# Laser welding workstation with a collaborative arm

## Who needs it
System integrators equip small metal shops that weld batches of sheet and tube parts with one operator. They want a complete station that they can wheel in, enclose with their own guard and connect. Expected volume: 100 a year.

## Welding and handling
- 1 kW fibre-laser beam under argon; seam width adjustable up to 2.5 mm
- With the beam upright, the arm reaches the farthest corner of the work surface
- Payload 10 kg at the tool flange, besides the welding head
- Repeatability ±0.1 mm

## Work surface
- Flat parts up to 850 x 850 mm, and long ones up to 650 x 1,050 mm, lie clear of the arm
- Parts and fixtures up to 2,000 N
- Surface 700 to 900 mm above the floor

## Size and place
- At most 1,300 mm wide and 1,750 mm long, with controls and connectors but without the arm's swing
- At most 500 kg; rolls by hand, then stands firm
- Indoors, among spatter and grinding dust

## Must fit
- Clamping kits for 16 mm holes on a 50 mm grid
- Tools to ISO 9409-1-50-4-M6
- QBH laser fibre, bent no tighter than 100 mm radius
- Argon by 6 mm tube
- 230 V single phase, 5 kW
- The guard door's two-channel switch

## Safety and service
- A stop on the station and one on the hand-held pendant each halt arm and beam
- With the guard door open the beam stays off, but the arm can still be taught slowly
- A spoilt protective glass is changed at the station without realigning the beam
- Fuses are reached without clearing the work surface

---

## Where the arm stands

The arm must reach over the work without taking the work's place. I take a table of 990 x 1,216 mm and a foot 240 mm square.

| Place | Free for parts | Farthest corner from base axis | Result |
|---|---|---|---|
| Rear corner of the table | 990 x 963, or 750 x 1,216 mm | 1,389 mm | chosen |
| Middle of the rear edge | 990 x 963 mm; only 375 mm beside the foot | 1,191 mm | the 650 mm wide long part doesn't fit |
| Behind the table, in the middle | all | 1,436 mm | arm 97% stretched; frame lies between arm and fixtures |
| Portal over the table | all | – | needs two more axes to lean the head, and blocks loading from above |

On the table, arm and fixtures share one ground plate. The links are 647 and 600.5 mm, and the hand adds 102.5 mm: 1,350 mm in all. With the beam upright at the far corner, the first wrist axis stands 1,163 mm from the shoulder, and the two links give 1,247.5 mm.

## What gravity asks of six joints

Payload and head alone ask (10 + 2.5) x 9.81 x 1.35 = 166 N m of the level, stretched shoulder. The arm's own weight brings this to an estimated 303 N m.

| Joint | Gravity, N m | Drive rated / peak, N m | Brake at the joint, N m |
|---|---|---|---|
| Base | none, as its axis is upright | 170 / 420 | 500 |
| Shoulder | about 303 | 170 / 420 | 500 |
| Elbow | about 135 | 85 / 200 | 250 |
| Wrists | about 21, with the payload's centre at the flange | 29 / 65 | 80 |

So 10 kg at full stretch is a short-time load. Without it the shoulder needs about 303 - 132 = 171 N m, which is just over its rating. A larger drive would make the arm heavier and wider, and without one the controller must watch the windings' heat. Before release the buyer must say whether the arm is to hold 10 kg there for long; if so, the elbow needs a drive rated for at least 150 N m, a tenth above its estimated load, and the shoulder one at least a tenth above the sum of 303 N m and what the heavier elbow adds.

A planetary gear with 1 arcminute of play would move the tip by 1,350 x 0.00029 = 0.39 mm. I therefore use strain wave gears, 100:1, in three sizes, with frameless motors. Each joint has one encoder on the motor and one on the output.

The base's crossed roller bearing also takes at least 303 N m as a tilting moment, so 3.2 kN or more across its 94 mm track. Its supplier must confirm that rating.

## Links that come apart

Each output flange enters a neighbouring link's socket and is held by radial screws. In the large socket eight M6 share 420 N m: 420 / 0.0695 / 8 = 755 N each. One screw stands out of step, so the link fits one way only. Rubber bands cover the screws.

The upper tube is 110 x 5 mm. At its drilled inner end, 420 N m gives about 13 MPa, and three times that, 39 MPa, at the holes' edges. 6063-T6 bears about 70 MPa in fatigue, so stiffness sets its size. The forearm runs 123.5 mm beside the upper arm, which leaves 123.5 - 55 - 37.5 = 31 mm between the tubes.

## A head that keeps its focus

The beam runs straight through a 50 mm square body. A scanning mirror would fold it and put the fibre out sideways; an 8 mm glass plate that tilts 30° each way does not. It shifts the beam by 8 x 0.5 x (1 - 0.866/1.36) = 1.45 mm each way, so 2.9 mm in all.

Collimator and focus lens are f 75 and f 300. The focus lies 19 mm beyond the nozzle. Each optic sits in a drawer that two fitted screws put back in place. Four set screws shift the fibre socket by 0.5 mm, and so the focus by 2 mm, until it is centred in the nozzle.

## Table, tray and cabinet

The plate is ground to 14.5 mm and stands on 16 pads, each amid four holes. In the largest bay, a strip 400 mm wide over 500 mm, 2,000 N gives roughly 26 MPa and 0.4 mm of sag. The two cross tubes under that bay, 40 x 40 x 2 mm with 500 N at each pad, can give way by another 0.6 mm, and the top rails, 1,140 mm between posts, by up to 0.7 mm. The pads leave 34 mm above the tray for the ends of clamping bolts.

The aluminium tray catches spatter and the spent beam, and roofs the cabinet. A fan blows the chiller's warm air through a duct to a grille in the left rear door. On its feet, the station's castors hang 2 mm above the floor.

## Materials and processes at 100 a year

| Pieces | Material | Process, and what it asks |
|---|---|---|
| Frame | S235 tube 40 x 40 | sawn, welded; vents |
| Shell, doors | DC01, 1.5 mm | laser, brake, powder; no tools of their own |
| Table | S235, 15 mm | laser undersize, ground, then drilled and reamed |
| Tray, hatch | 5052-H32, 2.5 mm | laser, brake; left bare |
| Six housings, elbow | A356 | sand cast round one core, then machined |
| Arm tubes | 6063-T6 | ends turned |
| Base, collar, tool and front flanges | 6061-T6 | turned, drilled in jigs |
| Output flanges | 7075-T6 | turned |
| Rotor shafts | 42CrMo4 | turned, hardened under the seal, ground |
| Output shafts | 304 | drawn tube, turned and ground |
| Caps | PC-ABS | injection moulded; 1° draft |
| Seam rings, bands | PA12; EPDM | sintered; pressed |
| Head body and blocks | 6061-T6 | milled, anodised |
| Nozzle tube, tip | 304, copper | turned |

Motors, reducers, bearings, brakes, encoders, optics, laser source, chiller, controller, pendant and switchgear are bought.

## Power, stops and hoses

Two contactors in series feed the laser, the arm's 48 V and a separate brake line. Either stop opens the laser's interlock and has the arm braked, then drops the contactors. The guard switch has its own relay: it holds the beam off and puts the controller in its safeguarded state.

The arm's harness runs from board to board through hollow shafts. A clip and a bush hold it at each shaft, so it twists along the shaft and not at a plug.

Fibre, water, gas and the wobble cable share an outer conduit that slides in two eyes. It rises 328 mm from the base axis, outside the circle of about 305 mm that the shoulder's cap sweeps. It enters the straight head from above, which bends it to about 50 mm radius there.

## Building and serving it

1. Weld and coat frame and shell; fit castors, feet, units and wiring.
2. Hang the doors; fit tray and table.
3. Build each joint aside, with rotor and reducer as one module. Join the links from the base outward.
4. Fit the head, centre the pilot beam and dress the conduit.

The front panel hooks under two studs and is held by three screws at its foot; with these out, it swings forward and comes off downward. The tray is swept out through a hatch. After a driver board is changed, that joint's zero is taught again.

## Check against the brief

| Target | Verdict |
|---|---|
| 100 a year | not yet shown: the processes suit 700 castings and 600 caps a year, but tooling cost and assembly hours must be worked out |
| 1 kW beam, argon | met by the source and the nozzle's gas port; weld quality to be tested |
| Seam 2.5 mm | the beam moves 2.9 mm, but only between the head's front and back; whether wrist and conduit let the head turn across every seam is to be tested |
| Farthest corner | the links reach it: wrist at 1,163 of 1,247.5 mm. Whether the conduit is long enough there must be worked out with its wider loop, and tested, as must places close to the foot |
| 10 kg payload | missed as a lasting load at full stretch; within peak torque only. The wrists hold it for long only with its centre within (29 - 21) / 98 = 0.08 m of the flange |
| ±0.1 mm | to be tested |
| Parts clear of the arm | met: 990 x 963 mm, or 750 x 1,216 mm, of which the arm's cable overhangs one corner by 65 mm and leaves 685 mm for the 650 mm part |
| 2,000 N | met for strength: all of it on one pad amid a top rail gives 2,000 x 550 x 590 / 1,140 / 5,100 = 112 MPa, against 235 MPa for S235; sag to be tested |
| Height | met: 805 mm, within 700 to 900 |
| Width, length | met: about 1,150 and 1,550 mm, of 1,300 and 1,750 |
| 500 kg | estimated 440 kg; to be weighed |
| Rolls, stands firm | met: three of the four 200 kg castors bear 440 kg; on the four levelling feet, 400 x 9.81 x 0.387 = 1,519 N m of weight outdoes the shoulder's 420. The push by hand is to be measured |
| Spatter and dust | seals, filters and tray fitted; tray under a stray beam to be tested |
| Fixture grid, tool flange, QBH, gas | met; the head's bracket takes all four threads of the tool flange, so a tool beside the head needs an adapter |
| Fibre bend 100 mm | missed: about 50 mm at the head. Before release it needs a wider loop, of 100 mm radius or more, whose length and way past the arm must be worked out over the wrist's whole travel |
| 230 V, 5 kW | open: on average, laser 3,000 W, chiller 1,100 W, controller 500 W, fan 85 W and about 100 W of 24 V loads add to about 4.8 kW, but with the arm at its full 48 V x 40 A to 6.2 kW. Before release the controller must be held to about 700 W while laser and chiller run, or the buyer must allow such peaks. A chiller of 1,500 W would make the average 5.2 kW. The chosen one carries off 2.2 kW, a tenth more than the source's 2 kW of heat; real draw to be measured, with the arm's peaks |
| Stops and guard door | provided in the circuit; to be validated |
| Protective glass | met: fitted screws put the drawer back, and a degree of tilt in the plane glass moves the beam by only 4 x 0.31 x 0.0175 = 0.02 mm; return of the focus to be tested |
| Fuses | met: the fuse block is behind the front panel; two more fuses sit on boards inside the arm |

The model still lacks the wider fibre loop, the adapter for a tool beside the head and the stronger elbow and shoulder drives that a lasting load would need.

Two limits stay with the user. The long head and the conduit narrow the wrist's travel, and programs must turn the head's front or back across a wide seam, by a quarter turn each way at most, and never spin it on.

design.py (build123d, millimetres) builds the pieces and their assembly, and ends with product, the parts list, where each made piece names the folder of its shop programs. Its other words: bodies: what moves as one, the first standing still; joins: how the copies of a body hold; joints: a tree, each at 0 in the pose drawn; stops: copies that meet at the end of a range; couples: gears, screws, belts and cables; cables: drawn only; order: each copy with the way it comes from, and how far; show: about six seconds of the product at work; carries: the load of its use; yearly: how many are made in a year; spec: the ratings, loads, sizes and flows of such a product; drives: what moves each axis; tools: tool points with their payload; tolerances: datums, sizes and fits that matter, by piece. Part 1 of 6:

FILE: design.py
"""Cobot laser welding workstation: a six-axis arm with a wobble head on a fixture table over its laser cabinet."""

from dataclasses import dataclass
from functools import cache
from math import asin, atan2, cos, degrees, hypot, pi, radians, sin, sqrt, tan

from build123d import *


# ---------------------------------------------------------------- arm: axes and pose
BASE_AT = (-375, 475)
SHOULDER_HEIGHT = 163
SHOULDER_OFFSET = 197
UPPER_ARM = 647
ELBOW_OFFSET = 123.5
FOREARM = 600.5
WRIST_OFFSET = 127.8
HAND_OFFSET = 102.5
FLANGE_OFFSET = 94
SWING, UPPER_LEAN, FORE_LEAN, WRIST_LEAN, HAND_TURN, TOOL_TURN = -54.5, 25, 130, 70.5, 2, -12  # leans are from upright
TRAVEL, ELBOW_TRAVEL = 175, 160  # each way from the stretched arm
RATIO = 100

# ---------------------------------------------------------------- fasteners and fits
PITCH = {3: 0.5, 4: 0.7, 5: 0.8, 6: 1, 8: 1.25, 10: 1.5, 12: 1.75, 16: 2}
CLEARANCE = {3: 3.4, 4: 4.5, 5: 5.5, 6: 6.6, 8: 9, 10: 11, 12: 13.5}
CAP_HEAD = {3: 5.5, 4: 7, 5: 8.5, 6: 10, 8: 13, 10: 16, 12: 18}  # ISO 4762
BUTTON_HEAD = {3: 5.7, 4: 7.6, 5: 9.5, 6: 10.5}  # ISO 7380
SUNK_HEAD = 2.24  # ISO 10642, times the thread
SUNK_BY = 0.2  # countersunk heads lie this far below the face
HEX_KEY = {3: 2.5, 4: 3, 5: 4, 6: 5, 8: 6, 10: 8, 12: 10}
CLINCH = {3: (4.2, 6.3, 1.5), 5: (6.4, 8.7, 2)}  # clinch nuts: hole, body, height
CLINCH_HOLE = CLINCH[5][0]
RIVET_NUT = (9, 9.9, 14.5, 6.5, 7.2)  # M6: hole, head, length, thread, neck
RIVET_HEAD_T = 0.6
SPANNER = {3: 5.5, 4: 7, 5: 8, 6: 10, 16: 24}
SLIP = 0.04  # comes off a shaft that slides into its bore
BOND = 0.05  # comes off a shaft that is bonded, and off the tubes' ends
JOURNAL_TIGHT, SEAT_TIGHT, SEAT_LOOSE = 0.01, 0.02, 0.01  # k5, N7 and H7
LEAD_IN = 0.5


# ---------------------------------------------------------------- arm: joints
@dataclass(frozen=True)
class Socket:
    """The mouth of a link: it takes an output flange or a tube, held by radial countersunk screws under a rubber band."""
    outer: float
    bore: float
    depth: float
    m: int
    count: int
    screw_l: int
    screw_at: float  # from the mouth
    band: float  # width
    key: float = 0  # one screw stands this many degrees out of step, so that the link goes on in one position only

    @property
    def seat_d(self):
        return self.outer - 1


# Radial screws under the seam bands
LARGE_SOCKET = Socket(outer=153, bore=139, depth=24.5, m=6, count=8, screw_l=16, screw_at=8, band=15.5, key=6)
MEDIUM_SOCKET = Socket(outer=119, bore=106, depth=19.5, m=4, count=8, screw_l=12, screw_at=5.2, band=10, key=6)
SMALL_SOCKET = Socket(outer=79, bore=72, depth=14.5, m=3, count=6, screw_l=8, screw_at=5.5, band=10.5, key=8)
UPPER_SOCKET = Socket(outer=119, bore=109.5, depth=25, m=4, count=8, screw_l=10, screw_at=5.2, band=10)
FORE_SOCKET = Socket(outer=84, bore=74.5, depth=18, m=4, count=6, screw_l=10, screw_at=5.5, band=11)
BAND_T, BAND_TIGHT = 1, 1
SEAM_GAP = 0.5  # between a reducer's flange and the mouth that turns against it
WIPER_H, WIPER_T, WIPER_TIGHT = 2, 1.1, 0.3  # a turning seam's band reaches past the mouth, and its lip runs on the reducer's flange
WIPER_PLAY = 0.3  # between that band and the seam ring


@dataclass(frozen=True)
class Board:
    name: str
    d: float
    hole: float
    post_r: float
    post_angles: tuple  # the first post centres the board, and the second clocks it
    post_l: int
    cap_m: int
    cap_notch: float  # its width: the cap's posts pass the board without touching it
    notch_x: float
    notch_w: float
    motor_ring: float  # outer diameters of the two encoder rings
    output_ring: float
    plugs: tuple  # for the harness through the branch and through the shaft, the motor and the brake
    pegs: tuple  # of those plugs: x, y, diameter
    wire: float  # of the harness
    motor_leads: int  # to a phase
    clip_post: tuple  # radius, angle
    level_plugs: tuple = ()  # where the first three lie flat: the way that each faces, its reach and the height of its wires
    outlet: tuple = ()  # the fused socket from which the elbow feeds the wrist
    signal_outlet: tuple = ()  # and the socket of its CAN pair and brake line


# Driver boards
LARGE_BOARD = Board("Large", d=104, hole=30, post_r=46, post_angles=(193, 47, 313), post_l=25, cap_m=4, cap_notch=10, notch_x=42, notch_w=26, motor_ring=54, output_ring=42,
                    plugs=((34, -20), (0, -42), (-21, 36.4), (32, 5)), pegs=((27.2, -22.2, 1.8), (-5.3, -37.2, 1.8), (-30.5, 36.4, 1.8)), wire=3.5, motor_leads=2,
                    clip_post=(31, 291), outlet=(-17, -41), signal_outlet=(14, -39))
SMALL_BOARD = Board("Small", d=70, hole=16, post_r=31, post_angles=(198, 42, 318), post_l=18, cap_m=3, cap_notch=8, notch_x=27, notch_w=16, motor_ring=30, output_ring=25,
                    plugs=((12, -17), (-3.7, -27.3), (-15.8, 24.4), (20, 3)), pegs=((12.4, -16.8, 3), (-5, -27.2, 3), (-14.9, 27.8, 1.7), (-12.4, 23.5, 1.7)), wire=1.6, motor_leads=1,
                    clip_post=(19, 237), level_plugs=((40, 14.5, 4), (165, 14.5, 4), (30, 11, 2.5)))
BOARD_T = 1.6
PLUG_H, SIGNAL_PLUG_H = 22, 8  # mated
CAP_POST_ANGLES = (60, 180, 300)
POST_D, POST_STUD, POST_PILOT, POST_SCREW = 7, 4, (5, 1.3), (3, 8)  # the board's posts: the stud's thread, the pilot's diameter and length, the screw
POST_RELIEF, POST_TAP_L, TOMMY = (3, 1.3), 8.5, (2.5, 4)  # diameter and width; the cross hole for a tommy bar, and its height
PILOT_SLOT, PILOT_PLAY = 1, 0.5  # of the second pilot along its slot, and of the third in its hole
WASHER = (7, 0.5)  # captive under an M3 head
CLIP_M, CLIP_SCREW_L, CLIP_T, CLIP_W = 3, 5, 1, 7  # the P-clip that holds the harness over the shaft
GRIP_L = 12  # the rubber bush that holds it in the shaft's foot, and lines the output flange's hole
READ_HEAD = (5, 6, 1.6)  # radial, along the track, thick
READ_HEAD_ANGLE = 205
READ_GAP = 0.4
RING_T = 3
BEARING_W = 7
REAR_PROUD = 1  # the rear bearing floats, and stands this far out of its seat
FRONT_LIP = 4  # the front flange's rim, screwed to the circular spline
FRONT_CLEAR = (0.2, 0.5)  # round that rim and behind it: only the reducer's flange bears on the housing
SKIRT = (1.5, 1.5)  # it centres the front flange on a step of the circular spline: the step's depth, and the skirt's length
STUD_L = 6  # male thread of a standoff
SNAP_PLAY, SNAP_LAND = 0.1, 1.2  # of a snap ring in its groove, and the metal behind the groove
SNAP_GROOVE = (0.6, 0.5)  # deep, in a bore and on a shaft
ROTOR_OVERHANG, ROTOR_COLLAR = 1, 1.5
SEAL_HUB_WALL = 2  # the wave generator's hub, round the inner seal
SHIM = (0.5, 2)  # under each encoder ring: the usual thickness, and the width
HUB_WALL, HUB_TEETH, HUB_TOOTH = 2.75, 24, 1.2  # the brake's splined hub
KEY_W = 3  # the output shaft's notch, and the encoder ring's tongue
SHAFT_STOP, EDGE = 1, 0.3  # the lip that the output shaft stands on, and the chamfers of both


@dataclass(frozen=True)
class Drive:
    """One size of joint drive. z runs from the housing's end face toward the cap; the output lies below 0."""
    name: str
    socket: Socket
    board: Board
    # strain wave reducer with its crossed roller bearing
    size: int
    case_d: float
    case_l: float
    flange_d: float
    flange_t: float
    bolts: tuple  # circle, count, thread, length
    nose_d: float
    nose: float
    output_d: float
    output_bolts: tuple
    teeth_w: float
    front_bolts: tuple
    # motor
    stator_d: float
    stack: float
    winding_l: float
    gap_d: float
    rotor_bore: float
    stack_rim: float
    # shafts
    journal: float
    bearing_d: float
    washer: tuple  # wave spring behind the rear bearing: bore, thickness, working height
    snap: tuple  # rings that hold the front bearing: thickness, width
    seal: tuple  # outside, width
    inner_seal: tuple
    shaft_bore: float
    tube: tuple  # outside, wall
    bush: tuple  # outside, length
    # brake
    brake_d: float
    brake_t: float
    brake_bolts: tuple
    brake_grip: float
    rear_lip: float
    lead_hole: float
    lead_d: float
    ring_d: float  # seam ring

    pitch_d = property(lambda s: s.size * 2.54)
    seat_d = property(lambda s: s.bearing_d - SEAT_TIGHT)
    disc_t = property(lambda s: s.flange_t + SEAM_GAP + s.socket.depth - s.nose)
    bore_l = property(lambda s: s.case_l + FRONT_LIP + FRONT_CLEAR[1])
    step_d = property(lambda s: s.case_d - 2 * SKIRT[0])
    front_z = property(lambda s: s.case_l + s.seal[1] + 1 + s.snap[0])
    winding_z = property(lambda s: s.front_z + BEARING_W + 1)
    stack_z = property(lambda s: s.winding_z + (s.winding_l - s.stack) / 2)
    rear_z = property(lambda s: s.winding_z + s.winding_l + 2)
    rear_bearing_z = property(lambda s: s.rear_z - REAR_PROUD)
    washer_z = property(lambda s: s.rear_bearing_z + BEARING_W)
    lead_z = property(lambda s: (s.stack_z + s.stack + s.rear_z) / 2)
    deck_z = property(lambda s: s.rear_z + BEARING_W + s.rear_lip)
    board_z = property(lambda s: s.deck_z + s.board.post_l)
    tail_z = property(lambda s: s.board_z - READ_HEAD[2] - READ_GAP)
    output_ring_z = property(lambda s: s.board_z + BOARD_T + READ_HEAD[2] + READ_GAP)
    ring_seat = property(lambda s: (s.tube[0] - 1, s.output_ring_z - SHIM[0]))  # on the output shaft: its diameter, and its shoulder
    hub_top = property(lambda s: s.tail_z - RING_T - SHIM[0])
    tube_top = property(lambda s: s.output_ring_z + RING_T + 1)
    wave_z = property(lambda s: s.case_l - s.teeth_w)
    end_d = property(lambda s: s.journal - 0.5)  # both ends of the rotor shaft
    flats = property(lambda s: s.journal - 2)
    hub_d = property(lambda s: s.end_d + 2 * HUB_WALL)
    groove_w = property(lambda s: s.snap[0] + SNAP_PLAY)
    bore_groove = property(lambda s: (s.bearing_d + 2 * SNAP_GROOVE[0], s.front_z + BEARING_W))  # its floor's diameter, and its lower wall
    shaft_groove = property(lambda s: (s.journal - 2 * SNAP_GROOVE[1], s.front_z - s.groove_w))
    tube_foot = property(lambda s: SHAFT_STOP - s.nose - s.disc_t)


# All that is inside the joints
LARGE = Drive("Large", LARGE_SOCKET, LARGE_BOARD,
              size=32, case_d=112, case_l=26, flange_d=142, flange_t=14, bolts=(127, 12, 6, 20), nose_d=112, nose=29, output_d=94, output_bolts=(72, 8, 8, 20), teeth_w=14, front_bolts=(100, 6, 4, 12),
              stator_d=85, stack=23, winding_l=34, gap_d=63, rotor_bore=51, stack_rim=2.2,
              journal=40, bearing_d=52, washer=(45, 0.6, 2.4), snap=(1.5, 2.3), seal=(50, 5), inner_seal=(40, 7), shaft_bore=30, tube=(28, 2), bush=(32, 15),
              brake_d=78, brake_t=18, brake_bolts=(69, 3, 4, 16), brake_grip=10, rear_lip=4, lead_hole=7, lead_d=2.1, ring_d=154)
MEDIUM = Drive("Medium", MEDIUM_SOCKET, LARGE_BOARD,
               size=25, case_d=86, case_l=21, flange_d=110, flange_t=10, bolts=(98, 8, 5, 12), nose_d=86, nose=23, output_d=72, output_bolts=(54, 8, 6, 16), teeth_w=11, front_bolts=(75, 6, 4, 12),
               stator_d=70, stack=18, winding_l=28, gap_d=51, rotor_bore=40, stack_rim=2,
               journal=30, bearing_d=42, washer=(35, 0.5, 2), snap=(1.5, 2.3), seal=(40, 5), inner_seal=(30, 5), shaft_bore=22, tube=(20, 1.5), bush=(23, 15),
               brake_d=70, brake_t=16, brake_bolts=(60, 3, 4, 16), brake_grip=10, rear_lip=4, lead_hole=6, lead_d=1.8, ring_d=120)
SMALL = Drive("Small", SMALL_SOCKET, SMALL_BOARD,
              size=17, case_d=62, case_l=16, flange_d=77, flange_t=7, bolts=(69.5, 8, 3, 10), nose_d=60, nose=17, output_d=50, output_bolts=(36, 8, 4, 12), teeth_w=8, front_bolts=(53, 4, 3, 10),
              stator_d=50, stack=14, winding_l=22, gap_d=35, rotor_bore=26, stack_rim=1.6,
              journal=20, bearing_d=32, washer=(26.4, 0.4, 1.6), snap=(1.2, 1.5), seal=(28, 4), inner_seal=(22, 4), shaft_bore=15, tube=(14, 1.5), bush=(16, 10),
              brake_d=52, brake_t=12, brake_bolts=(44, 3, 3, 12), brake_grip=7.5, rear_lip=2, lead_hole=5, lead_d=1.4, ring_d=80)
DRIVES = (LARGE, MEDIUM, SMALL)


@dataclass(frozen=True)
class Housing:
    """A T-shaped joint housing with its cap. z runs from its end face toward the cap, and the branch points along +x."""
    name: str
    drive: Drive
    branch: Socket
    d: float
    wall: float
    axis_z: float  # where the branch's axis crosses
    branch_l: float
    rim_z: float  # middle of the slanted rim
    slant: float
    top_z: float  # of the cap
    cap_round: float
    cap_post: tuple  # radius, length from the deck
    barrel_wall: float  # round the stator
    clip: tuple  # the harness clip: its bore, and its post's length


SHOULDER = Housing("Shoulder", LARGE, LARGE_SOCKET, d=154, wall=5, axis_z=90, branch_l=92.5, rim_z=147, slant=16, top_z=190, cap_round=10, cap_post=(60, 85), barrel_wall=7, clip=(10, 30))
ELBOW = Housing("Elbow", MEDIUM, UPPER_SOCKET, d=120, wall=4.5, axis_z=60.5, branch_l=86, rim_z=104, slant=17, top_z=144, cap_round=8, cap_post=(46, 55), barrel_wall=4.5, clip=(4.5, 25))
WRIST = Housing("Wrist", SMALL, FORE_SOCKET, d=90, wall=4, axis_z=68.3, branch_l=66, rim_z=102, slant=13, top_z=133, cap_round=6, cap_post=(34.5, 60), barrel_wall=4, clip=(4.5, 8))
HAND = Housing("Hand", SMALL, SMALL_SOCKET, d=80, wall=3.5, axis_z=43, branch_l=52, rim_z=75, slant=13, top_z=101, cap_round=5, cap_post=(31, 30), barrel_wall=3.5, clip=(4.5, 8))
HOUSINGS = (SHOULDER, ELBOW, WRIST, HAND)
DECK_T = 6  # the wall that carries brake and board
DECK_STOCK = 1.5
DECK_WING = 4.5  # it reaches this far past the posts, over the branch
CORE_R = 2.5
SOCKET_LEDGE = 3
CAP_WALL, CAP_DRAFT = 2.5, 1
BEAD = (1.5, 3.5)  # how far the cap's bead stands out, and its height
GASKET_T, GASKET_GAP = 3, 2  # foam, squeezed by a third
CAP_GRIP = 5

# ---------------------------------------------------------------- arm: links
UPPER_TUBE = (110, 5)
FORE_TUBE = (75, 5)
COLLAR_L, COLLAR_NECK, COLLAR_SCREW_L = 24, 118, 25
COLLAR_FLOOR = 4
UPPER_TUBE_FROM = SHOULDER.branch_l - LARGE_SOCKET.depth + COLLAR_FLOOR
UPPER_TUBE_L = UPPER_ARM - UPPER_TUBE_FROM - ELBOW.branch_l + UPPER_SOCKET.depth
BEND_MOUTH = ELBOW_OFFSET - ELBOW.axis_z - MEDIUM.flange_t - SEAM_GAP  # the elbow bend's mouths, from where the axes cross
BEND_REACH = 74
BEND_WALL = 5
FORE_TUBE_FROM = BEND_REACH - FORE_SOCKET.depth
FORE_TUBE_L = FOREARM - FORE_TUBE_FROM - WRIST.branch_l + FORE_SOCKET.depth
BASE_H = SHOULDER_HEIGHT - SHOULDER.axis_z - LARGE.flange_t - SEAM_GAP
BASE_FLANGE = (220, 15)
BASE_BORE = 130
BASE_PCD, BASE_M = 190, 10
DOWEL = (8, 20)
DOWEL_SLOT = 9  # the base is centred by a reamed hole on its first dowel, and clocked by a slot of this length on the second
BASE_PLUG_Z, BASE_PLUG_M, BASE_PLUG_TURN = 25, 16, 25  # it looks along the hood, between two of the base's screws
BASE_SOCKET_L, COUPLING_L, CABLE_PLUG = 42, 8, (22, 55)
TOOL_L = FLANGE_OFFSET - HAND.axis_z - SMALL.flange_t - SEAM_GAP
TOOL_FACE = dict(d=63, step=7, pcd=50, m=6, pilot=31.5, pilot_l=4, dowel=6)  # ISO 9409-1-50-4-M6
TOOL_TAP_L, TOOL_DOWEL_L = 11.5, 6
TOOL_ROOM, TOOL_SUMP = (60, 26.5), (42, 29.5)  # the tool board lies on the ledge between the two
TOOL_BOARD_D, TOOL_BOARD_SCREW_R, TOOL_BOARD_TAP_L = 58, 25, 7
PILOT_SHANK = (20, 9)
TOOL_PLUG_Z, TOOL_PLUG_M, TOOL_PLUG_TURN = 21, 8, 40  # it looks past the head's bracket
TOOL_BOARD_PLUGS = (((-6, -11), 0), ((-13, 3), 0), ((10, 8.4), TOOL_PLUG_TURN))  # 48 V in, CAN in, and both out to the socket: place and way
TOOL_SOCKET = (7, 11, 6, 4)  # its thread's length, spanner, height, and the depth of the plug's thread
CLAMP_W, CLAMP_T, STALK_W, CLAMP_M = 20, 6, 40, 5
STALK_NECK = (24, 22)  # under the eye: its width, and how far from the tube it begins
CLAMP_SLIT = (8, 13)
CLAMP_LUG = (5, 12)  # how far it stands out, and its width
CLAMP_TAP_L, EYE_TAP_L = 22, 13
UPPER_CLAMP_AT, UPPER_EYE = 423, 131
FORE_CLAMP_AT, FORE_EYE = 226, 111
EYE_D, EYE_WIRE, EYE_W, EYE_M = 64, 11, 18, 8
EYE_LUG = (16, 7)  # it closes the eye: its width, and how far it stands out
CONDUIT_D = 30

# ---------------------------------------------------------------- welding head: z up from the nozzle's tip, x to its front
HEAD_TILT = 30
HEAD_OUT, HEAD_LEVEL = 90, 271  # the beam crosses the flange's plane this far from J6, and this far above the tip
HEAD_W = 50
HEAD_Z = (162, 348)
HEAD_GABLE = (5, 16)  # the socket plate, on top of the body
BODY_TOP = HEAD_Z[1] - HEAD_GABLE[1]
PLATE_BOSS, CENTRING = (24, 8), 0.5  # the socket plate's boss, and how far four set screws shift it each way; the focus moves four times as far
CENTRING_SCREW, CENTRING_Z = (4, 12), 327.5
SOCKET_SCREWS, SOCKET_SCREW = [(x, y) for x in (-19, 19) for y in (-14, 14)], (4, 20)
SOCKET_THREAD_L, SOCKET_TAP_L, SOCKET_DRILL_L, SOCKET_SCREW_TAP_L = 9, 11.5, 14, 10.5
BEAM_D = 15  # the cooled body is the narrowest stop for the beam, and shades the optics' seals
HEAD_THREAD = (24, 1.5)
HEAD_SCREWS = [(y, z) for y in (-17, 17) for z in (238, 262)]
HEAD_SCREW_SINK = 8
HEAD_DOWELS, HEAD_DOWEL = [(y, 250) for y in (-17, 17)], (4, 12)
HEAD_DOWEL_BORE = HEAD_DOWEL[0] + 0.03  # the dowels are pressed into the bracket, and the head slips onto them
HEAD_COVER, HEAD_COVER_Z, COVER_SCREWS = (46, 82, 2), 232.5, [(y, 203) for y in (-12, 12)]
DRAWER_TAP_L, BLOCK_TAP_L, WATER_TAP_L, PORT_TAP_L = 9, 11.5, 7, 5.3
SCREW_POCKET, BLOCK_SCREW_SINK = 8, 5
DRAWER_Z = (180, 285, 311)
DRAWER_SLOT = (30, 12, 40)
DRAWER_FACE = (48, 19, 8)
DRAWER_GRIP = (28, 8)  # on the focus drawer's face: its width, and how far it stands out
DRAWER_SCREW_Y, DRAWER_SCREW = 20, (4, 12, 3, 7)  # fitted screws: the shoulder's diameter and length, the thread and its length
DRAWER_REAM_L, DRAWER_SCREW_TAP_L = 5.5, 12.5
FITTED_POSITION = 0.05  # the zone in which the body's reamed holes and threads for these screws lie
DRAWER_CORD, DRAWER_RECESS = 1.5, (2, 1.2)  # the O-ring round a drawer's root, and the width and depth of its recess in the body
OPTIC = (20, 4)
OPTIC_SEAT, APERTURE, OPTIC_SEAL = 8, 16, (17, 1.5, 1.2)  # the seal's bore, and its thickness free and squeezed
RETAINER, RETAINER_TAP_L = (22, 0.75, 2), 3.7  # the optic's threaded ring: thread, pitch, thickness
COLLIMATOR_F, FOCUS_F = 75, 300
WOBBLE_Z, WOBBLE_D, WOBBLE_PORT = 220, 22, (21.5, 35)
WOBBLE_PLATE, WOBBLE_SWING = (19, 8, 14), 30  # 8 thick along the beam, so that its swing moves the focus 1.5 to each side
MOTOR_BLOCK = (32, 45, 56)
MOTOR_BLOCK_STEP = (17, 1)  # its outer end: how long, and how much smaller all round
MOTOR_BLOCK_SCREWS = [(-10, 199), (10, 199)]
DRIVER_BOX, DRIVER_BEVEL = (36, 22, 158), 18
DRIVER_BOX_X, DRIVER_BOX_Z = -12, 202
DRIVER_SOCKETS, DRIVER_GLAND = (25, 17, 4), (9, 8)  # from its top, pitch, count; diameter, height
DRIVER_SCREWS = [(-10, 240), (0, 240)]
WATER_BLOCK = (36, 14, 65)
WATER_BLOCK_Z = 235
WATER_SCREW_Z = (250, 274)
WATER_X, WATER_D, WATER_CROSS_Z = 10, 4.2, 265
QBH = (40, 447)  # diameter, top
QBH_BOSS_AT, QBH_BOSS_D, QBH_BOSS_Z = (-10, -27), 14, (388, 420)  # its water's way in and out
QBH_JACKET = (24, 14, 394, 414)  # outside, inside, from, to
TIP_L, TIP_D, NOZZLE_D = 38, 8, 21
TIP_THREAD = (16, 1)
NOZZLE_THREAD_L, TIP_THREAD_L, TIP_TAP_L = 10, 8, 11
NOZZLE_RELIEF, TIP_RELIEF = (21.8, 2.5), (14.5, 2)  # diameter, width
TIP_BORES = [(9, 34), (6.5, TIP_L + TIP_THREAD_L)]  # diameter, depth from the top
NOZZLE_BORE = 14
NOZZLE_STEPS = [(26, 108), (26, 130), (36, 142)]  # diameter, z
GAS_Z, GAS_LEAN, GAS_ELBOW = 152, 45, (15, 20)  # the elbow leans back from upright; its two legs
PURGE_Z, PURGE_L = 174, 15  # the second elbow, which opens under the cover glass and is stoppered
BRACKET_W, BRACKET_T, BRACKET_HEEL, BRACKET_FILLET = 50, 10, 32, 5.5
BRACKET_Z = (222, 285)
BRACKET_TAP_L = 11.5

# ---------------------------------------------------------------- cabinet
TABLE, TABLE_STOCK = (990, 1216, 14.5), 15  # ground on both faces
TABLE_Z = 805
GRID, GRID_HOLE, GRID_COUNT = 50, 16, (20, 24)  # system 16 fixture grid
TABLE_PAD_X, TABLE_PAD_Y, TABLE_PAD_D, TABLE_TAP_L = (-450, -200, 200, 450), (-500, 0, 350, 550), 30, 18  # each stands amid four holes
ADAPTER = (240, 25)
ADAPTER_BOSS = 10
ADAPTER_SCREW = 2 * GRID
ADAPTER_SINK = (20, 12.5)
BASE_TAP_L = 18
TOP_Z, TOP_LIP_X = 790, 487  # the shell's top, and the edge of its flange, outside the last holes
BOTTOM_Z, LOW_CREASE, HIGH_CREASE, HOOD_Z = 95, 160, 720, 880
HALF_W = 535
SLOPE = 30
FRONT_Y, SEAM_Y, REAR_Y = -608, 610, 863.5
SHEET, BEND_R = 1.5, 1.5
GAP = 0.1  # between sheets that are welded edge to edge
# The welded frame
TUBE, TUBE_R = 40, 2
RAIL_X = 450
FRAME_Y = -570
FRAME_Z = 754  # its top: the table stands clear of it, with room for the ends of clamping bolts
POST_Y = (FRAME_Y + TUBE / 2, SEAM_Y - TUBE / 2, REAR_Y - TUBE / 2)
LOW_CROSS_Y = (-344, -100, 300, POST_Y[2])
TOP_CROSS_Y = (*TABLE_PAD_Y, POST_Y[2])
RAIL_WALL, CROSS_WALL = 3, 2
POST_L = FRAME_Z - BOTTOM_Z - 2 * TUBE
POST_HOLE_Z = (200, 500, 690)
STAY_Y, STAY_Z, STAY_T = (-560, 30, 560), (722, 752), 3
VENT_D = 5
PAD = (86, 190, 20)
PAD_X = RAIL_X - TUBE / 2 - PAD[0] / 2
PAD_FOOT, PAD_CASTOR = -74, 45
FOOT_M, FOOT_D = 16, 110
CASTOR_PLATE, CASTOR_HOLES, CASTOR_H, CASTOR_WHEEL, CASTOR_TRAIL = (84, 84, 4), (64, 64), 93, (65, 34), 24
FLOOR_T = 2
FLOOR_Z = BOTTOM_Z + TUBE + FLOOR_T
CASTOR_PEDAL = (28, 58, 4)  # width, reach, thickness
# The tray under the table's holes roofs the cabinet, stops the beam and catches spatter
TRAY_HALF, TRAY_Y, TRAY_T, TRAY_HOLE = 486, (-586, 608), 2.5, 38
TRAY_SCREW_Y = (-250, 200)
HATCH, HATCH_AT, HATCH_COVER, HATCH_SCREWS = (170, 120), (300, 175), (230, 180), (200, 150)
# Doors
DOOR_Z = (180, 700)
DOOR_T, DOOR_GAP = 20, 2
DOOR_PIVOT = (15, 11)  # from the hinged edge and from the outer face
DOOR_Y = {-1: (-486, 2, 586), 1: (-157, 212, 586)}  # each side's opening: front jamb, split, rear jamb
PIVOT_D, PIVOT_M = 6, 5
DOOR_OPEN = 114
SILL = (25, 6)
MULLION = (-15, 25, 4)  # to each side of the split, thickness
LATCH = (28, 116)
LATCH_AT = 34  # from the split
LATCH_STUD_Z, LATCH_CAM_Z, LATCH_PLAY = 68, -35, 0.6
MAGNET_AT, MAGNET_Z = 13, 600
STUD = (5, 12)  # clinch studs, for catches and earth
CATCH_Y, CATCH_NOTCH = 200, (7, 8)  # from the door's middle; the notch's width, and its floor from the outer face
DOOR_EARTH_Y = -150
GRILLE_AT = (300, 350)
GRILLE_RINGS = [(157, 12, 8), (131, 12, 4), (105, 12, 4), (79, 11, 8), (55, 10, 8), (33, 8, 4)]  # outer radius, slot width, slots
GRILLE_BAR, GRILLE_EYE = 11, 20
# Front
FRONT_FIELD = (848, 590)
FRONT_Z, FRONT_DEPTH, FRONT_BORDER = 441, 34, 52.5
FRONT_FLANGE, FRONT_PLAY = 25, 1
HOOK_Y, HOOK_Z, HOOK_SLOT, HOOK_TILT = -596, 721, 6, 14  # the front hooks under two studs, and swings shut about them
SEAL_BULB, SEAL_CLIP, SEAL_BITE = 7, (1, 8), 0.2  # between the front panel's top edge and the table: a sponge bulb on a clip of this wall and depth
FRONT_SCREW_X, FRONT_SCREW_DOWN, FLOOR_LIP = (-300, 0, 300), 38, 52  # down the lower bevel
FRONT_FILTER, FRONT_FILTER_Z, REAR_FILTER, FILTER_T = (820, 280), 291, (600, 210), 8
CHEVRON = (26, 52, 7)  # deep, high, slot width
CHEVRON_X, CHEVRON_Z, CHEVRON_PITCH, CHEVRON_COUNT = 392, 396, (50, 70), (16, 4)
BREAKER_AT, BREAKER_WINDOW = (360, 621), (103, 80)
POCKET_DEPTH, BREAKER_NOSE, NOSE_PLAY = 28, (54, 45), 1.5
LIGHT_X, LIGHT_Z, LIGHT = 506, 476, (26, 427, 3)
GLAND_PLATE, GLAND_PLATE_Z, GLAND_Z, BUSH_HOLE = (46, 82), 209, 190, 20
CONDUIT_AT, CONDUIT_M = (-330, 800), 40  # the conduit rises outside the circle that the shoulder's cap sweeps
CONDUIT_GLAND_SIZE, GLAND_FLUTES = (10, 52, 44), 12  # its thread's length, spanner, height
# Controls on the right shoulder: y, and the way up the slope from the crease
BUTTON_PLATE, BUTTON_PLATE_Y, BUTTON_UP = (262, 58, 2), -395, 40
BUTTONS = [(-488, 22), (-444, 16), (-394, 16), (-344, 16), (-292, 22)]  # y, thread
BUTTON_SCREWS = [(y, v) for y in (-466, -369) for v in (-21, 21)]
PORT, PORT_Y, PORT_UP, PORT_CUT, PORT_SCREW = (54, 42), 670, 94, (30, 24), 21
PENDANT, PENDANT_Y, PENDANT_Z = (355, 235, 54), -392, 597
PENDANT_GRIP = [(140, -117), (167, -72), (152, -42), (156, -21), (151, 0), (156, 20), (151, 42), (177, 95), (162, 117)]
PENDANT_SPLIT, PENDANT_SCREEN, PENDANT_KEYS = 36, (255, 186), (150, 94)
SCREEN_ROOM, SCREEN_T, SCREEN_TAPE = 1, 2, (6, 1)
HANGER_W, HANGER_Z, HANGER_OFF, HANGER_PLAY = 100, (600, 625, 647), 10.5, 0.8
# What the cabinet holds
UNIT_FOOT = 15  # from a unit's side to its screws
CHILLER, CHILLER_AT = (600, 440, 400), (-11, 330)
SOURCE, SOURCE_AT = (560, 440, 133), (30, -210)
SHELF, SHELF_FOOT, SHELF_T = (420, 530, 172), 26, 2
CONTROLLER = (390, 370, 265)
BAFFLE_X, BAFFLE, FAN_D, FAN_HOLES = -400, (320, 385, 40), 250, 250
DUCT_W, DOOR_SEAL_W, FAN_INLET_D = 324, 330, 280
FOAM_T, FOAM_GAP = 10, 7  # the seals at both ends of the warm air's way
VALVE_AT, VALVE_HOLES = (200, 720), 44
PLATE_Z, PLATE_T, PLATE_RECESS, PLATE_EAR = (470, 740), 2, 40, 13
PLATE_SLOT, PLATE_SLOT_X, PLATE_SLOT_Z = (360, 36), (-175, 205), 516
RAIL_L, RAIL_SCREW_X = 820, (-395, -211, 12, 305)
SWITCHGEAR = {"Terminal block": (268, 40, 55, 45), "Fuse block": (208, 72, 82, 70), "Contactor": (145, 45, 80, 86), "Safety relay": (60, 23, 99, 90),
              "PLC": (-65, 130, 90, 75), "Power supply": (-167, 63, 125, 95), "Head controller": (-298, 150, 100, 60)}  # x, wide, high, deep
CONTACTOR_PITCH, RELAY_PITCH = 48, 24
MAINS_AT, MAINS_M = (300, 230), 25
GAS_INLET_AT, GAS_INLET_M = (200, 230), 12
INTERLOCK_AT, INTERLOCK_M = (100, 230), 16
REAR_VENTS = dict(size=(120, 8), pitch=(150, 20), count=(4, 10), z=560)
BASE_CABLE_AT = (-196, 862)
EARTH_AT, REAR_EARTH_AT, FRONT_EARTH_Z = (380, 700), (380, 300), 420
STRAP_X, STRAP_OFF = 400, 70  # a door's earth strap ends on the floor, this far from its pivot
ARM_CABLE_D, PENDANT_CABLE_D = 12, 9
FIBRE_BEND = 100


# ================================================================ features that many pieces share
UP = (Align.CENTER, Align.CENTER, Align.MIN)
DOWN = (Align.CENTER, Align.CENTER, Align.MAX)


def broken(corners):
    """An outline (r, z) in which each corner with a third number is chamfered by that much."""
    points = []
    for before, corner, after in zip(corners[-1:] + corners[:-1], corners, corners[1:] + corners[:1]):
        if len(corner) == 2:
            points.append(corner)
            continue
        for other in (before, after):
            share = corner[2] / hypot(other[0] - corner[0], other[1] - corner[1])
            points.append((corner[0] + share * (other[0] - corner[0]), corner[1] + share * (other[1] - corner[1])))
    return points


def outline(corners, plane=Plane.XZ):
    with BuildSketch(plane) as sketch:
        with BuildLine():
            Polyline(broken(corners), close=True)
        make_face()
    return sketch.sketch


def turned(corners):
    with BuildPart() as piece:
        revolve(outline(corners), Axis.Z)
    return piece.part


def ring_profile(outer, inner, z0, z1, edge=0):
    more = (edge,) if edge else ()
    return [(inner / 2, z0), (outer / 2, z0, *more), (outer / 2, z1, *more), (inner / 2, z1)]


def circle_of(d, count, z, down=False):
    """Places on a bolt circle, half a step off the x axis; their z looks out of the face."""
    angles = [2 * pi * (k + 0.5) / count for k in range(count)]
    return [Plane((d / 2 * cos(a), d / 2 * sin(a), z), z_dir=(0, 0, -1 if down else 1)).location for a in angles]


def radial(d, count, z, key=0):
    """Places round a barrel, half a step off the x axis, the first by key degrees more; their z looks outward."""
    angles = [2 * pi * (k + 0.5) / count + radians(key) * (k == 0) for k in range(count)]
    return [Plane((d / 2 * cos(a), d / 2 * sin(a), z), x_dir=(0, 0, 1), z_dir=(cos(a), sin(a), 0)).location for a in angles]


def facing(origin, way):
    return Plane(origin, z_dir=way).location


def drill(places, d, depth):
    with Locations(*places), Locations((0, 0, -depth)):
        Cylinder(d / 2, depth + 0.2, align=UP, mode=Mode.SUBTRACT)


def tap(places, m, depth, blind=True, pitch=None):
    """Tapped holes; a blind one is drilled three pitches deeper."""
    drill(places, m, depth)
    if blind:
        pitch = pitch or PITCH[m]
        drill(places, m - pitch, depth + 3 * pitch)


def ream(places, d, depth):
    """Blind holes for dowels; the drill goes a little deeper than the reamer."""
    drill(places, d, depth)
    drill(places, round(d - 0.2, 1), depth + 0.5)


def countersink(places, m, depth):
    drill(places, CLEARANCE[m], depth)
    top = SUNK_HEAD * m / 2 + SUNK_BY + 0.2
    with Locations(*places), Locations((0, 0, 0.2)):
        Cone(m / 2, top, top - m / 2, align=DOWN, mode=Mode.SUBTRACT)


RIVET_SEAT = RIVET_NUT[1] + 2 * RIVET_HEAD_T  # the countersink in which a rivet nut's small head lies flush


def rivet_holes(places, wall):
    drill(places, RIVET_NUT[0], wall + 1)
    low, top = RIVET_NUT[0] / 2, RIVET_SEAT / 2 + 0.2
    with Locations(*places), Locations((0, 0, 0.2)):
        Cone(low, top, top - low, align=DOWN, mode=Mode.SUBTRACT)


def sunk(places):
    return [place * Pos(0, 0, -SUNK_BY) for place in places]


def folded(points, t=SHEET, r=BEND_R):
    """The section of a folded sheet: one face runs through the points, and the metal lies to their left."""
    path = [Vector(p) for p in points]
    ways = [(b - a).normalized() for a, b in zip(path, path[1:])]
    left = [Vector(-w.Y, w.X) for w in ways]
    other = [p + (a + b) * (t / (1 + a.dot(b))) for p, a, b in zip(path, left[:1] + left, left + left[-1:])]
    with BuildSketch() as section:
        with BuildLine():
            Polyline(path + other[::-1], close=True)
        make_face()
        for p, q, a, b in zip(path[1:], other[1:], ways, ways[1:]):
            outside, inside = (p, q) if a.cross(b).Z > 0 else (q, p)
            fillet(section.vertices().sort_by_distance(inside)[0], r)
            fillet(section.vertices().sort_by_distance(outside)[0], r + t)
    face = section.face()
    return face if face.normal_at().Z > 0 else -face


def flange(edge, angle, width, t=SHEET, r=BEND_R):
    """Bends a sheet up along the x axis of the plane edge, whose y points off the sheet; gives the plane of the new leg."""
    with BuildSketch(Plane(edge.origin, x_dir=edge.x_dir, z_dir=-edge.y_dir)) as end:
        Rectangle(width, t, align=(Align.CENTER, Align.MIN))
    hinge = Axis(edge.origin + edge.z_dir * (r + t), edge.x_dir)
    revolve(end.sketch, hinge, angle)
    z_dir = edge.z_dir.rotate(Axis((0, 0, 0), edge.x_dir), angle)
    return Plane(hinge.position - z_dir * (r + t), x_dir=edge.x_dir, z_dir=z_dir)


def tray(w, h, depth, t=SHEET, r=BEND_R):
    """A sheet w by h on z = 0 with all four edges folded up."""
    corner = r + t + 0.5
    with BuildPart() as sheet:
        for plane, across, along in ((Plane.XZ, w, h), (Plane.YZ, h, w)):
            section = folded([(-across / 2, depth), (-across / 2, 0), (across / 2, 0), (across / 2, depth)], t, r)
            extrude(plane * section, along / 2 - corner, both=True)
    return sheet.part


# ================================================================ standard parts
def hexagon(across, z, height, mode=Mode.ADD):
    with BuildSketch(Plane.XY.offset(z)) as shape:
        RegularPolygon(across / 2, 6, major_radius=False)
    extrude(shape.sketch, height, mode=mode)


@cache
def cap_screw(m, length):  # ISO 4762
    with BuildPart() as screw:
        revolve(outline([(0, -length), (m / 2, -length, m / 10), (m / 2, 0), (CAP_HEAD[m] / 2, 0), (CAP_HEAD[m] / 2, m, m / 10), (0, m)]), Axis.Z)
        hexagon(HEX_KEY[m], m / 2, m, Mode.SUBTRACT)
    return screw.part


@cache
def sunk_screw(m, length):  # ISO 10642
    head = SUNK_HEAD * m / 2
    with BuildPart() as screw:
        revolve(outline([(0, -length), (m / 2, -length, m / 10), (m / 2, m / 2 - head), (head, 0), (0, 0)]), Axis.Z)
        hexagon(0.63 * m, -0.4 * m, m, Mode.SUBTRACT)
    return screw.part


@cache
def button_screw(m, length):  # ISO 7380
    head = BUTTON_HEAD[m] / 2
    with BuildPart() as screw:
        revolve(outline([(0, -length), (m / 2, -length, m / 10), (m / 2, 0), (head, 0), (0.9 * head, 0.22 * m), (0.45 * head, 0.55 * m), (0, 0.55 * m)]), Axis.Z)
        hexagon(0.6 * m, 0.2 * m, m, Mode.SUBTRACT)
    return screw.part


def set_screw(m, length):  # ISO 4026
    with BuildPart() as screw:
        revolve(outline([(0, -length), (m / 2, -length, m / 10), (m / 2, 0), (0, 0)]), Axis.Z)
        hexagon(m / 2, -m / 2, m, Mode.SUBTRACT)
    return screw.part


@cache
def nut(m, across, height):
    with BuildPart() as piece:
        hexagon(across, 0, height)
        Hole(m / 2)
    return piece.part


@cache
def clinch_nut(m):
    hole, body, height = CLINCH[m]
    return turned([(m / 2, -0.9), (hole / 2, -0.9), (hole / 2, 0), (body / 2, 0), (body / 2, height), (m / 2, height)])


def rivet_nut(m):  # its neck folds to a collar behind the wall when it is set
    hole, head, length, thread_l, neck = RIVET_NUT
    return turned([(neck / 2, 0), (head / 2, 0), (head / 2, -RIVET_HEAD_T), (hole / 2, -RIVET_HEAD_T), (hole / 2, -length, 0.4), (m / 2, -length),
                   (m / 2, thread_l - length), (neck / 2, thread_l - length)])


@cache
def standoff(m, length):
    with BuildPart() as post:
        hexagon(SPANNER[m], 0, length)
        Cylinder(m / 2, STUD_L, align=DOWN)
        drill([Pos(0, 0, length)], m, 9)
    return post.part


@cache
def spacer(m, length):
    with BuildPart() as post:
        hexagon(SPANNER[m], 0, length)
        Hole(m / 2)
    return post.part


@cache
def washer_screw(m, length):  # ISO 10644
    with BuildPart() as screw:
        add(Pos(0, 0, WASHER[1]) * button_screw(m, length))
        Cylinder(WASHER[0] / 2, WASHER[1], align=UP)
    return screw.part


def shoulder_screw(d, length, m, thread_l):  # ISO 7379
    with BuildPart() as screw:
        revolve(outline([(0, -length - thread_l), (m / 2, -length - thread_l, m / 10), (m / 2, -length), ((d - SLIP / 2) / 2, -length, 0.2), ((d - SLIP / 2) / 2, 0),
                         (CAP_HEAD[d] / 2, 0), (CAP_HEAD[d] / 2, m, m / 10), (0, m)]), Axis.Z)
        hexagon(d / 2, m / 3, m, Mode.SUBTRACT)
    return screw.part


@cache
def pin(d, length):
    return turned([(0, 0), (d / 2, 0, d / 10), (d / 2, length, d / 10), (0, length)])


@cache
def fitting(m, thread_l, across, length, bore):
    """A gland, socket or tube fitting: its thread points down from z = 0, its hexagon and barrel stand above."""
    with BuildPart() as piece:
        Cylinder(m / 2, thread_l, align=DOWN)
        hexagon(across, 0, length / 3)
        revolve(outline([(0, 0), (0.48 * across, 0), (0.48 * across, length, across / 12), (0, length)]), Axis.Z)
        if bore:
            Hole(bore / 2)
    return piece.part


# ================================================================ joint housings and links
def socket_holes(k):
    """A socket's mouth lies on z = 0 and looks up."""
    return radial(k.seat_d, k.count, -k.screw_at, k.key)


def socket_screw_holes(k, mouth):
    countersink([mouth * place for place in socket_holes(k)], k.m, (k.seat_d - k.bore) / 2 + 1)


def socket_room(k):
    return turned([(0, 0), (k.bore / 2 + LEAD_IN, 0), (k.bore / 2, -LEAD_IN), (k.bore / 2, -k.depth), (0, -k.depth)])


def branch_mouth(h):
    return Plane((h.branch_l, 0, h.axis_z), x_dir=(0, 0, 1), z_dir=(1, 0, 0)).location


def rim_plane(h):
    a = radians(h.slant)
    return Plane((0, 0, h.rim_z), x_dir=(cos(a), 0, sin(a)), z_dir=(-sin(a), 0, cos(a)))


def housing_bores(s):
    """Reducer, stator and rear bearing sit in line: the reducer against the end face, the stator against a shoulder, the bearing against its wave spring."""
    stack_top = s.stack_z + s.stack
    room = s.stator_d / 2 - s.stack_rim / 2
    lip, seat, floor = s.bearing_d / 2 - 1.5, (s.bearing_d + SEAT_LOOSE) / 2, s.washer_z + s.washer[2]
    return [(0, 0), (s.case_d / 2 + LEAD_IN, 0), (s.case_d / 2, LEAD_IN), (s.case_d / 2, s.bore_l),
            (s.stator_d / 2 + BOND / 2, s.bore_l, LEAD_IN), (s.stator_d / 2 + BOND / 2, stack_top), (room, stack_top), (room, s.rear_z),
            (seat, s.rear_z, LEAD_IN), (seat, floor), (lip, floor), (lip, s.deck_z + DECK_STOCK), (0, s.deck_z + DECK_STOCK)]


def housing_room(h, reach=0):
    """The cast room under the cap, round the motor's barrel and in the branch; reach lets it run on past rim and mouth."""
    s = h.drive
    inner, barrel, floor = h.d / 2 - h.wall, s.stator_d / 2 + h.barrel_wall, s.deck_z + DECK_STOCK
    step, case = s.bore_l + h.barrel_wall, s.case_d / 2 + h.wall
    window, wing = s.board.post_r / 2 + 6, max(place.position.X for place in post_places(s, 0)) + DECK_WING
    with BuildPart() as room:
        with Locations(branch_mouth(h) * Pos(0, 0, reach)):
            Cylinder(h.branch.bore / 2 - SOCKET_LEDGE, h.branch_l - window + reach, align=DOWN)
        with Locations((0, 0, floor)):
            Box(2 * wing, h.d, DECK_T + DECK_STOCK, align=DOWN, mode=Mode.SUBTRACT)
        revolve(outline([(0, 0), (case, 0), (case, step), (barrel, step), (barrel, floor), (0, floor)]), Axis.Z, mode=Mode.SUBTRACT)
        with BuildSketch(Plane.XZ), Locations((barrel, step)):
            RectangleRounded(inner - barrel, s.deck_z - DECK_T - step, CORE_R, align=Align.MIN)
        revolve(axis=Axis.Z)
        with Locations((0, 0, floor)):
            Cylinder(inner, h.top_z - floor + reach, align=UP)
    return room.part


def polar(r, angle, z=0):
    return Pos(r * cos(radians(angle)), r * sin(radians(angle)), z)


def post_places(s, z):
    return [polar(s.board.post_r, angle, z) for angle in s.board.post_angles]


def cap_places(h, z):
    return [polar(h.cap_post[0], angle, z) for angle in CAP_POST_ANGLES]


def brake_places(s, z):
    return [Rot(0, 0, 60) * place for place in circle_of(*s.brake_bolts[:2], z)]


def reducer_places(s, z):
    return circle_of(*s.bolts[:2], z, down=True)


def reducer_grip(s):
    return s.flange_t - s.bolts[2] - 0.2


def housing_taps(h):
    """Places, thread and depth of a housing's tapped holes: for reducer, brake, board and cap."""
    s, thread = h.drive, lambda m, engaged: (m, round(engaged + 1.6 * PITCH[m], 1))
    return [(reducer_places(s, 0), *thread(s.bolts[2], s.bolts[3] - reducer_grip(s))),
            (brake_places(s, s.deck_z), *thread(s.brake_bolts[2], s.brake_bolts[3] - s.brake_grip)),
            (post_places(s, s.deck_z), *thread(POST_STUD, DECK_T + 1)), (cap_places(h, s.deck_z), *thread(s.board.cap_m, DECK_T + 1))]


def housing_barrel(h):
    """Outside of the barrel."""
    end, r = h.drive.ring_d / 2, h.d / 2
    return [(0, 0), (end, 0), *([(r, r - end)] if r > end else []), (r, h.top_z), (0, h.top_z)]


def lead_hole(h):
    """The motor's leads leave the barrel here, toward the branch."""
    s = h.drive
    return facing((s.stator_d / 2 + h.barrel_wall, s.lead_hole, s.lead_z), (1, 0, 0))


def housing(h):
    s, k, mouth = h.drive, h.branch, branch_mouth(h)
    with BuildPart() as body:
        revolve(outline(housing_barrel(h)), Axis.Z)
        split(bisect_by=rim_plane(h), keep=Keep.BOTTOM)
        with Locations(mouth * Pos(0, 0, -k.band)):
            Cylinder(k.outer / 2, h.branch_l - k.band, align=DOWN)
            Cylinder(k.seat_d / 2, k.band, align=UP)
        add(housing_room(h), mode=Mode.SUBTRACT)
        revolve(outline(housing_bores(s)), Axis.Z, mode=Mode.SUBTRACT)
        drill([Pos(0, 0, s.deck_z + DECK_STOCK)], h.d - 2 * h.wall - 2, DECK_STOCK)
        add(mouth * socket_room(k), mode=Mode.SUBTRACT)
        socket_screw_holes(k, mouth)
        for places, m, depth in housing_taps(h):
            tap(places, m, depth)
        drill([lead_hole(h)], s.lead_hole, h.barrel_wall + 4)
    return body.part


def make_shoulder_housing():
    return housing(SHOULDER)


def make_elbow_housing():
    return housing(ELBOW)


def make_wrist_housing():
    return housing(WRIST)


def make_hand_housing():
    return housing(HAND)


def cap_post_top(h):
    return h.drive.deck_z + h.cap_post[1]


def drafted_post(r, low, high, narrows=1):
    """A round of radius r at its lower end, with the mould's draft; it narrows upward, or widens for -1."""
    with BuildPart() as post, Locations((0, 0, low)):
        Cone(r, r - narrows * (high - low) * tan(radians(CAP_DRAFT)), high - low, align=UP)
    return post.part


def cap_low(h):
    return h.rim_z - (h.d / 2 + BEAD[0]) * tan(radians(h.slant))

def cap_dome(h, inset=0):
    with BuildPart() as dome:
        add(drafted_post(h.d / 2 - inset, cap_low(h), h.top_z - inset))
        fillet(dome.faces().sort_by(Axis.Z)[-1].edges(), h.cap_round - inset)
    return dome.part


def cap_pockets(h):
    """The screws' heads lie at the bottom of these."""
    return [place * drafted_post(BUTTON_HEAD[h.drive.board.cap_m] / 2 + 0.3, cap_post_top(h) + CAP_GRIP, h.top_z + 1, -1) for place in cap_places(h, 0)]


def cap(h):
    m, seat = h.drive.board.cap_m, rim_plane(h).offset(GASKET_GAP)
    with BuildPart() as shell:
        add(drafted_post(h.d / 2 + BEAD[0], cap_low(h), h.top_z))
        split(bisect_by=seat.offset(BEAD[1]), keep=Keep.BOTTOM)
        add(cap_dome(h))
        add(cap_dome(h, CAP_WALL), mode=Mode.SUBTRACT)
        split(bisect_by=seat, keep=Keep.TOP)
        add([place * drafted_post(BUTTON_HEAD[m] / 2 + 1.8, cap_post_top(h), h.top_z - 1.5, -1) for place in cap_places(h, 0)])
        add(cap_pockets(h), mode=Mode.SUBTRACT)
        drill(cap_places(h, h.top_z), CLEARANCE[m] + 0.2, h.top_z - cap_post_top(h))
    return shell.part


def make_shoulder_cap():
    return cap(SHOULDER)


def make_elbow_cap():
    return cap(ELBOW)


def make_wrist_cap():
    return cap(WRIST)


def make_hand_cap():
    return cap(HAND)


def gasket(h):  # self-adhesive EPDM foam, so that it stays on the slanted rim while the cap is off
    stretch = 1 / cos(radians(h.slant))
    with BuildPart() as foam:
        with BuildSketch():
            Ellipse(h.d / 2 * stretch, h.d / 2)
            Ellipse((h.d / 2 - h.wall) * stretch, h.d / 2 - h.wall, mode=Mode.SUBTRACT)
        extrude(amount=GASKET_T)
    return foam.part


def make_shoulder_gasket():
    return gasket(SHOULDER)


def make_elbow_gasket():
    return gasket(ELBOW)


def make_wrist_gasket():
    return gasket(WRIST)


def make_hand_gasket():
    return gasket(HAND)


def band(k):  # stretched on over the screws; drawn with its free bore and its fitted outside
    return turned(ring_profile(k.seat_d + 2 * BAND_T, k.seat_d - BAND_TIGHT, -k.band, 0))


def wiper_band(s):
    """The band of a turning seam. Its lip, in silicone grease, closes the way to the output bearing."""
    k, lip = s.socket, s.flange_d / 2 - WIPER_TIGHT
    outer, bore = k.seat_d / 2 + BAND_T, (k.seat_d - BAND_TIGHT) / 2
    return turned([(bore, -k.band), (outer, -k.band), (outer, WIPER_H), (lip, WIPER_H), (lip, WIPER_H - WIPER_T), (bore, WIPER_H - WIPER_T)])


def make_large_seam_band():
    return wiper_band(LARGE)


def make_medium_seam_band():
    return wiper_band(MEDIUM)


def make_small_seam_band():
    return wiper_band(SMALL)


def make_collar_band():
    return band(LARGE_SOCKET)


def make_medium_black_band():
    return band(UPPER_SOCKET)


def make_forearm_band():
    return band(FORE_SOCKET)


def seam_ring(s):
    return turned(ring_profile(s.ring_d, s.flange_d + 0.3, WIPER_H + WIPER_PLAY - SEAM_GAP - s.flange_t, 0, 0.3))


def make_large_seam_ring():
    return seam_ring(LARGE)


def make_medium_seam_ring():
    return seam_ring(MEDIUM)


def make_small_seam_ring():
    return seam_ring(SMALL)


BEND_MOUTHS = (Pos(0, 0, BEND_MOUTH), Plane((BEND_REACH, 0, 0), x_dir=(0, 0, 1), z_dir=(1, 0, 0)).location)
BEND_SOCKETS = (MEDIUM_SOCKET, FORE_SOCKET)


def bend_body(hollow=False):
    """The elbow's quarter bend, lofted through circles that fan about its inner corner; hollow gives the room inside."""
    corner = Vector(BEND_REACH - FORE_SOCKET.band, 0, BEND_MOUTH - MEDIUM_SOCKET.band)
    walls = [(k.outer - k.bore) / 2 + SOCKET_LEDGE - BEND_WALL for k in BEND_SOCKETS]
    with BuildPart() as bend:
        for angle in range(0, 91, 30):
            c, s = cos(radians(angle)), sin(radians(angle))
            between = lambda first, last: 1 / hypot(c / first, s / last)
            r = between(MEDIUM_SOCKET.outer / 2, FORE_SOCKET.outer / 2) - hollow * (BEND_WALL + walls[0] * c ** 4 + walls[1] * s ** 4)
            with BuildSketch(Plane(corner - Vector(c, 0, s) * between(corner.X, corner.Z), x_dir=(c, 0, s), z_dir=(-s, 0, c))):
                Circle(r)
        loft()
    return bend.part


def make_elbow_bend():
    with BuildPart() as bend:
        add(bend_body())
        for k, mouth in zip(BEND_SOCKETS, BEND_MOUTHS):
            with Locations(mouth):
                Cylinder(k.seat_d / 2, k.band, align=DOWN)
        add(bend_body(hollow=True), mode=Mode.SUBTRACT)
        for k, mouth in zip(BEND_SOCKETS, BEND_MOUTHS):
            add(mouth * socket_room(k), mode=Mode.SUBTRACT)
            socket_screw_holes(k, mouth)
    return bend.part


def tube_profile(tube, k, length, ends):
    """Both ends are turned to the sockets' bore, a little further than they go in."""
    r, fit = tube[0] / 2, (k.bore - BOND) / 2
    low, high = ends[0] + LEAD_IN, length - ends[1] - LEAD_IN
    return [(r - tube[1], 0), (fit, 0, LEAD_IN), (fit, low), (r, low + 1), (r, high - 1), (fit, high), (fit, length, LEAD_IN), (r - tube[1], length)]


UPPER_PROFILE = tube_profile(UPPER_TUBE, UPPER_SOCKET, UPPER_TUBE_L, (LARGE_SOCKET.depth - COLLAR_FLOOR + COLLAR_L, UPPER_SOCKET.depth))
FORE_PROFILE = tube_profile(FORE_TUBE, FORE_SOCKET, FORE_TUBE_L, (FORE_SOCKET.depth, FORE_SOCKET.depth))


def tube_taps(k, z, inward):
    return radial(k.bore - BOND, k.count, z + inward * (k.depth - k.screw_at))


def collar_pin_holes():
    return radial(UPPER_SOCKET.bore - BOND, LARGE_SOCKET.count, LARGE_SOCKET.depth - LARGE_SOCKET.screw_at - COLLAR_FLOOR, LARGE_SOCKET.key)


def make_upper_tube():
    wall = UPPER_TUBE[1]
    with BuildPart() as tube:
        revolve(outline(UPPER_PROFILE), Axis.Z)
        tap(tube_taps(UPPER_SOCKET, UPPER_TUBE_L, -1), UPPER_SOCKET.m, wall + 1, blind=False)
        drill(collar_pin_holes(), CLEARANCE[LARGE_SOCKET.m], wall + 1)  # the collar's screws stand in these
    return tube.part


def make_forearm_tube():
    with BuildPart() as tube:
        revolve(outline(FORE_PROFILE), Axis.Z)
        tap(tube_taps(FORE_SOCKET, 0, 1) + tube_taps(FORE_SOCKET, FORE_TUBE_L, -1), FORE_SOCKET.m, FORE_TUBE[1] + 1, blind=False)
    return tube.part


def collar_profile():
    """z = 0 is the mouth of the shoulder's branch."""
    k, bore = LARGE_SOCKET, UPPER_SOCKET.bore / 2
    spigot, way = (k.bore - SLIP) / 2, UPPER_TUBE[0] / 2 - UPPER_TUBE[1]
    return [(way, -k.depth), (spigot, -k.depth, 1), (spigot, 0.3), (k.outer / 2, 0.3), (k.outer / 2, 7), (k.outer / 2 - 3, 10),
            (COLLAR_NECK / 2 + 7, 14), (COLLAR_NECK / 2 + 2, 18), (COLLAR_NECK / 2, COLLAR_L), (bore, COLLAR_L, LEAD_IN), (bore, COLLAR_FLOOR - k.depth), (way, COLLAR_FLOOR - k.depth)]


def spigot_taps(k, z):
    return radial(k.bore - SLIP, k.count, z - k.screw_at, k.key)


def make_shoulder_collar():
    k = LARGE_SOCKET
    with BuildPart() as collar:
        revolve(outline(collar_profile()), Axis.Z)
        tap(spigot_taps(k, 0), k.m, (k.bore - UPPER_SOCKET.bore) / 2 + 1, blind=False)
    return collar.part


def base_profile():
    k, (d, t) = LARGE_SOCKET, BASE_FLANGE
    return [(BASE_BORE / 2, 0), (d / 2, 0, LEAD_IN), (d / 2, t, 2), (k.outer / 2, t), (k.outer / 2, BASE_H - k.band), (k.seat_d / 2, BASE_H - k.band), (k.seat_d / 2, BASE_H),
            (k.bore / 2, BASE_H, LEAD_IN), (k.bore / 2, BASE_H - k.depth), (BASE_BORE / 2, BASE_H - k.depth)]


def dowel_places(z):
    return [Pos(side * BASE_PCD / 2, 0, z) for side in (-1, 1)]


def dowel_slot():
    with BuildSketch() as slot, Locations(dowel_places(0)[1]):
        SlotOverall(DOWEL_SLOT, DOWEL[0] + SLIP)
    return slot.sketch


BASE_PLUG = Rot(0, 0, BASE_PLUG_TURN) * facing((LARGE_SOCKET.outer / 2, 0, BASE_PLUG_Z), (1, 0, 0))


def make_base():
    t, slot = BASE_FLANGE[1], dowel_slot()
    with BuildPart() as base:
        revolve(outline(base_profile()), Axis.Z)
        socket_screw_holes(LARGE_SOCKET, Pos(0, 0, BASE_H))
        drill(circle_of(BASE_PCD, 4, t), CLEARANCE[BASE_M], t)
        drill(dowel_places(t)[:1], DOWEL[0], t)
        extrude(slot, t, mode=Mode.SUBTRACT)
        tap([BASE_PLUG], BASE_PLUG_M, 15, blind=False)
    return base.part


def make_base_connector():
    with BuildPart() as socket:
        add(fitting(BASE_PLUG_M, 9, 17, BASE_SOCKET_L - COUPLING_L, 0))
        Cylinder(BASE_PLUG_M / 2, BASE_SOCKET_L, align=UP)
        Hole(10.5 / 2)
    return socket.part


def make_arm_plug():
    """Its coupling nut screws onto the base's connector; its other end grips the arm's cable."""
    (d, length), m, cable = CABLE_PLUG, BASE_PLUG_M, ARM_CABLE_D
    return turned([(m / 2, 0.5), (d / 2, 0.5, 1), (d / 2, 16, 1), (d / 2 - 1.5, 16), (d / 2 - 1.5, length - 12), (cable / 2 + 2, length), (cable / 2, length), (cable / 2, COUPLING_L), (m / 2, COUPLING_L)])
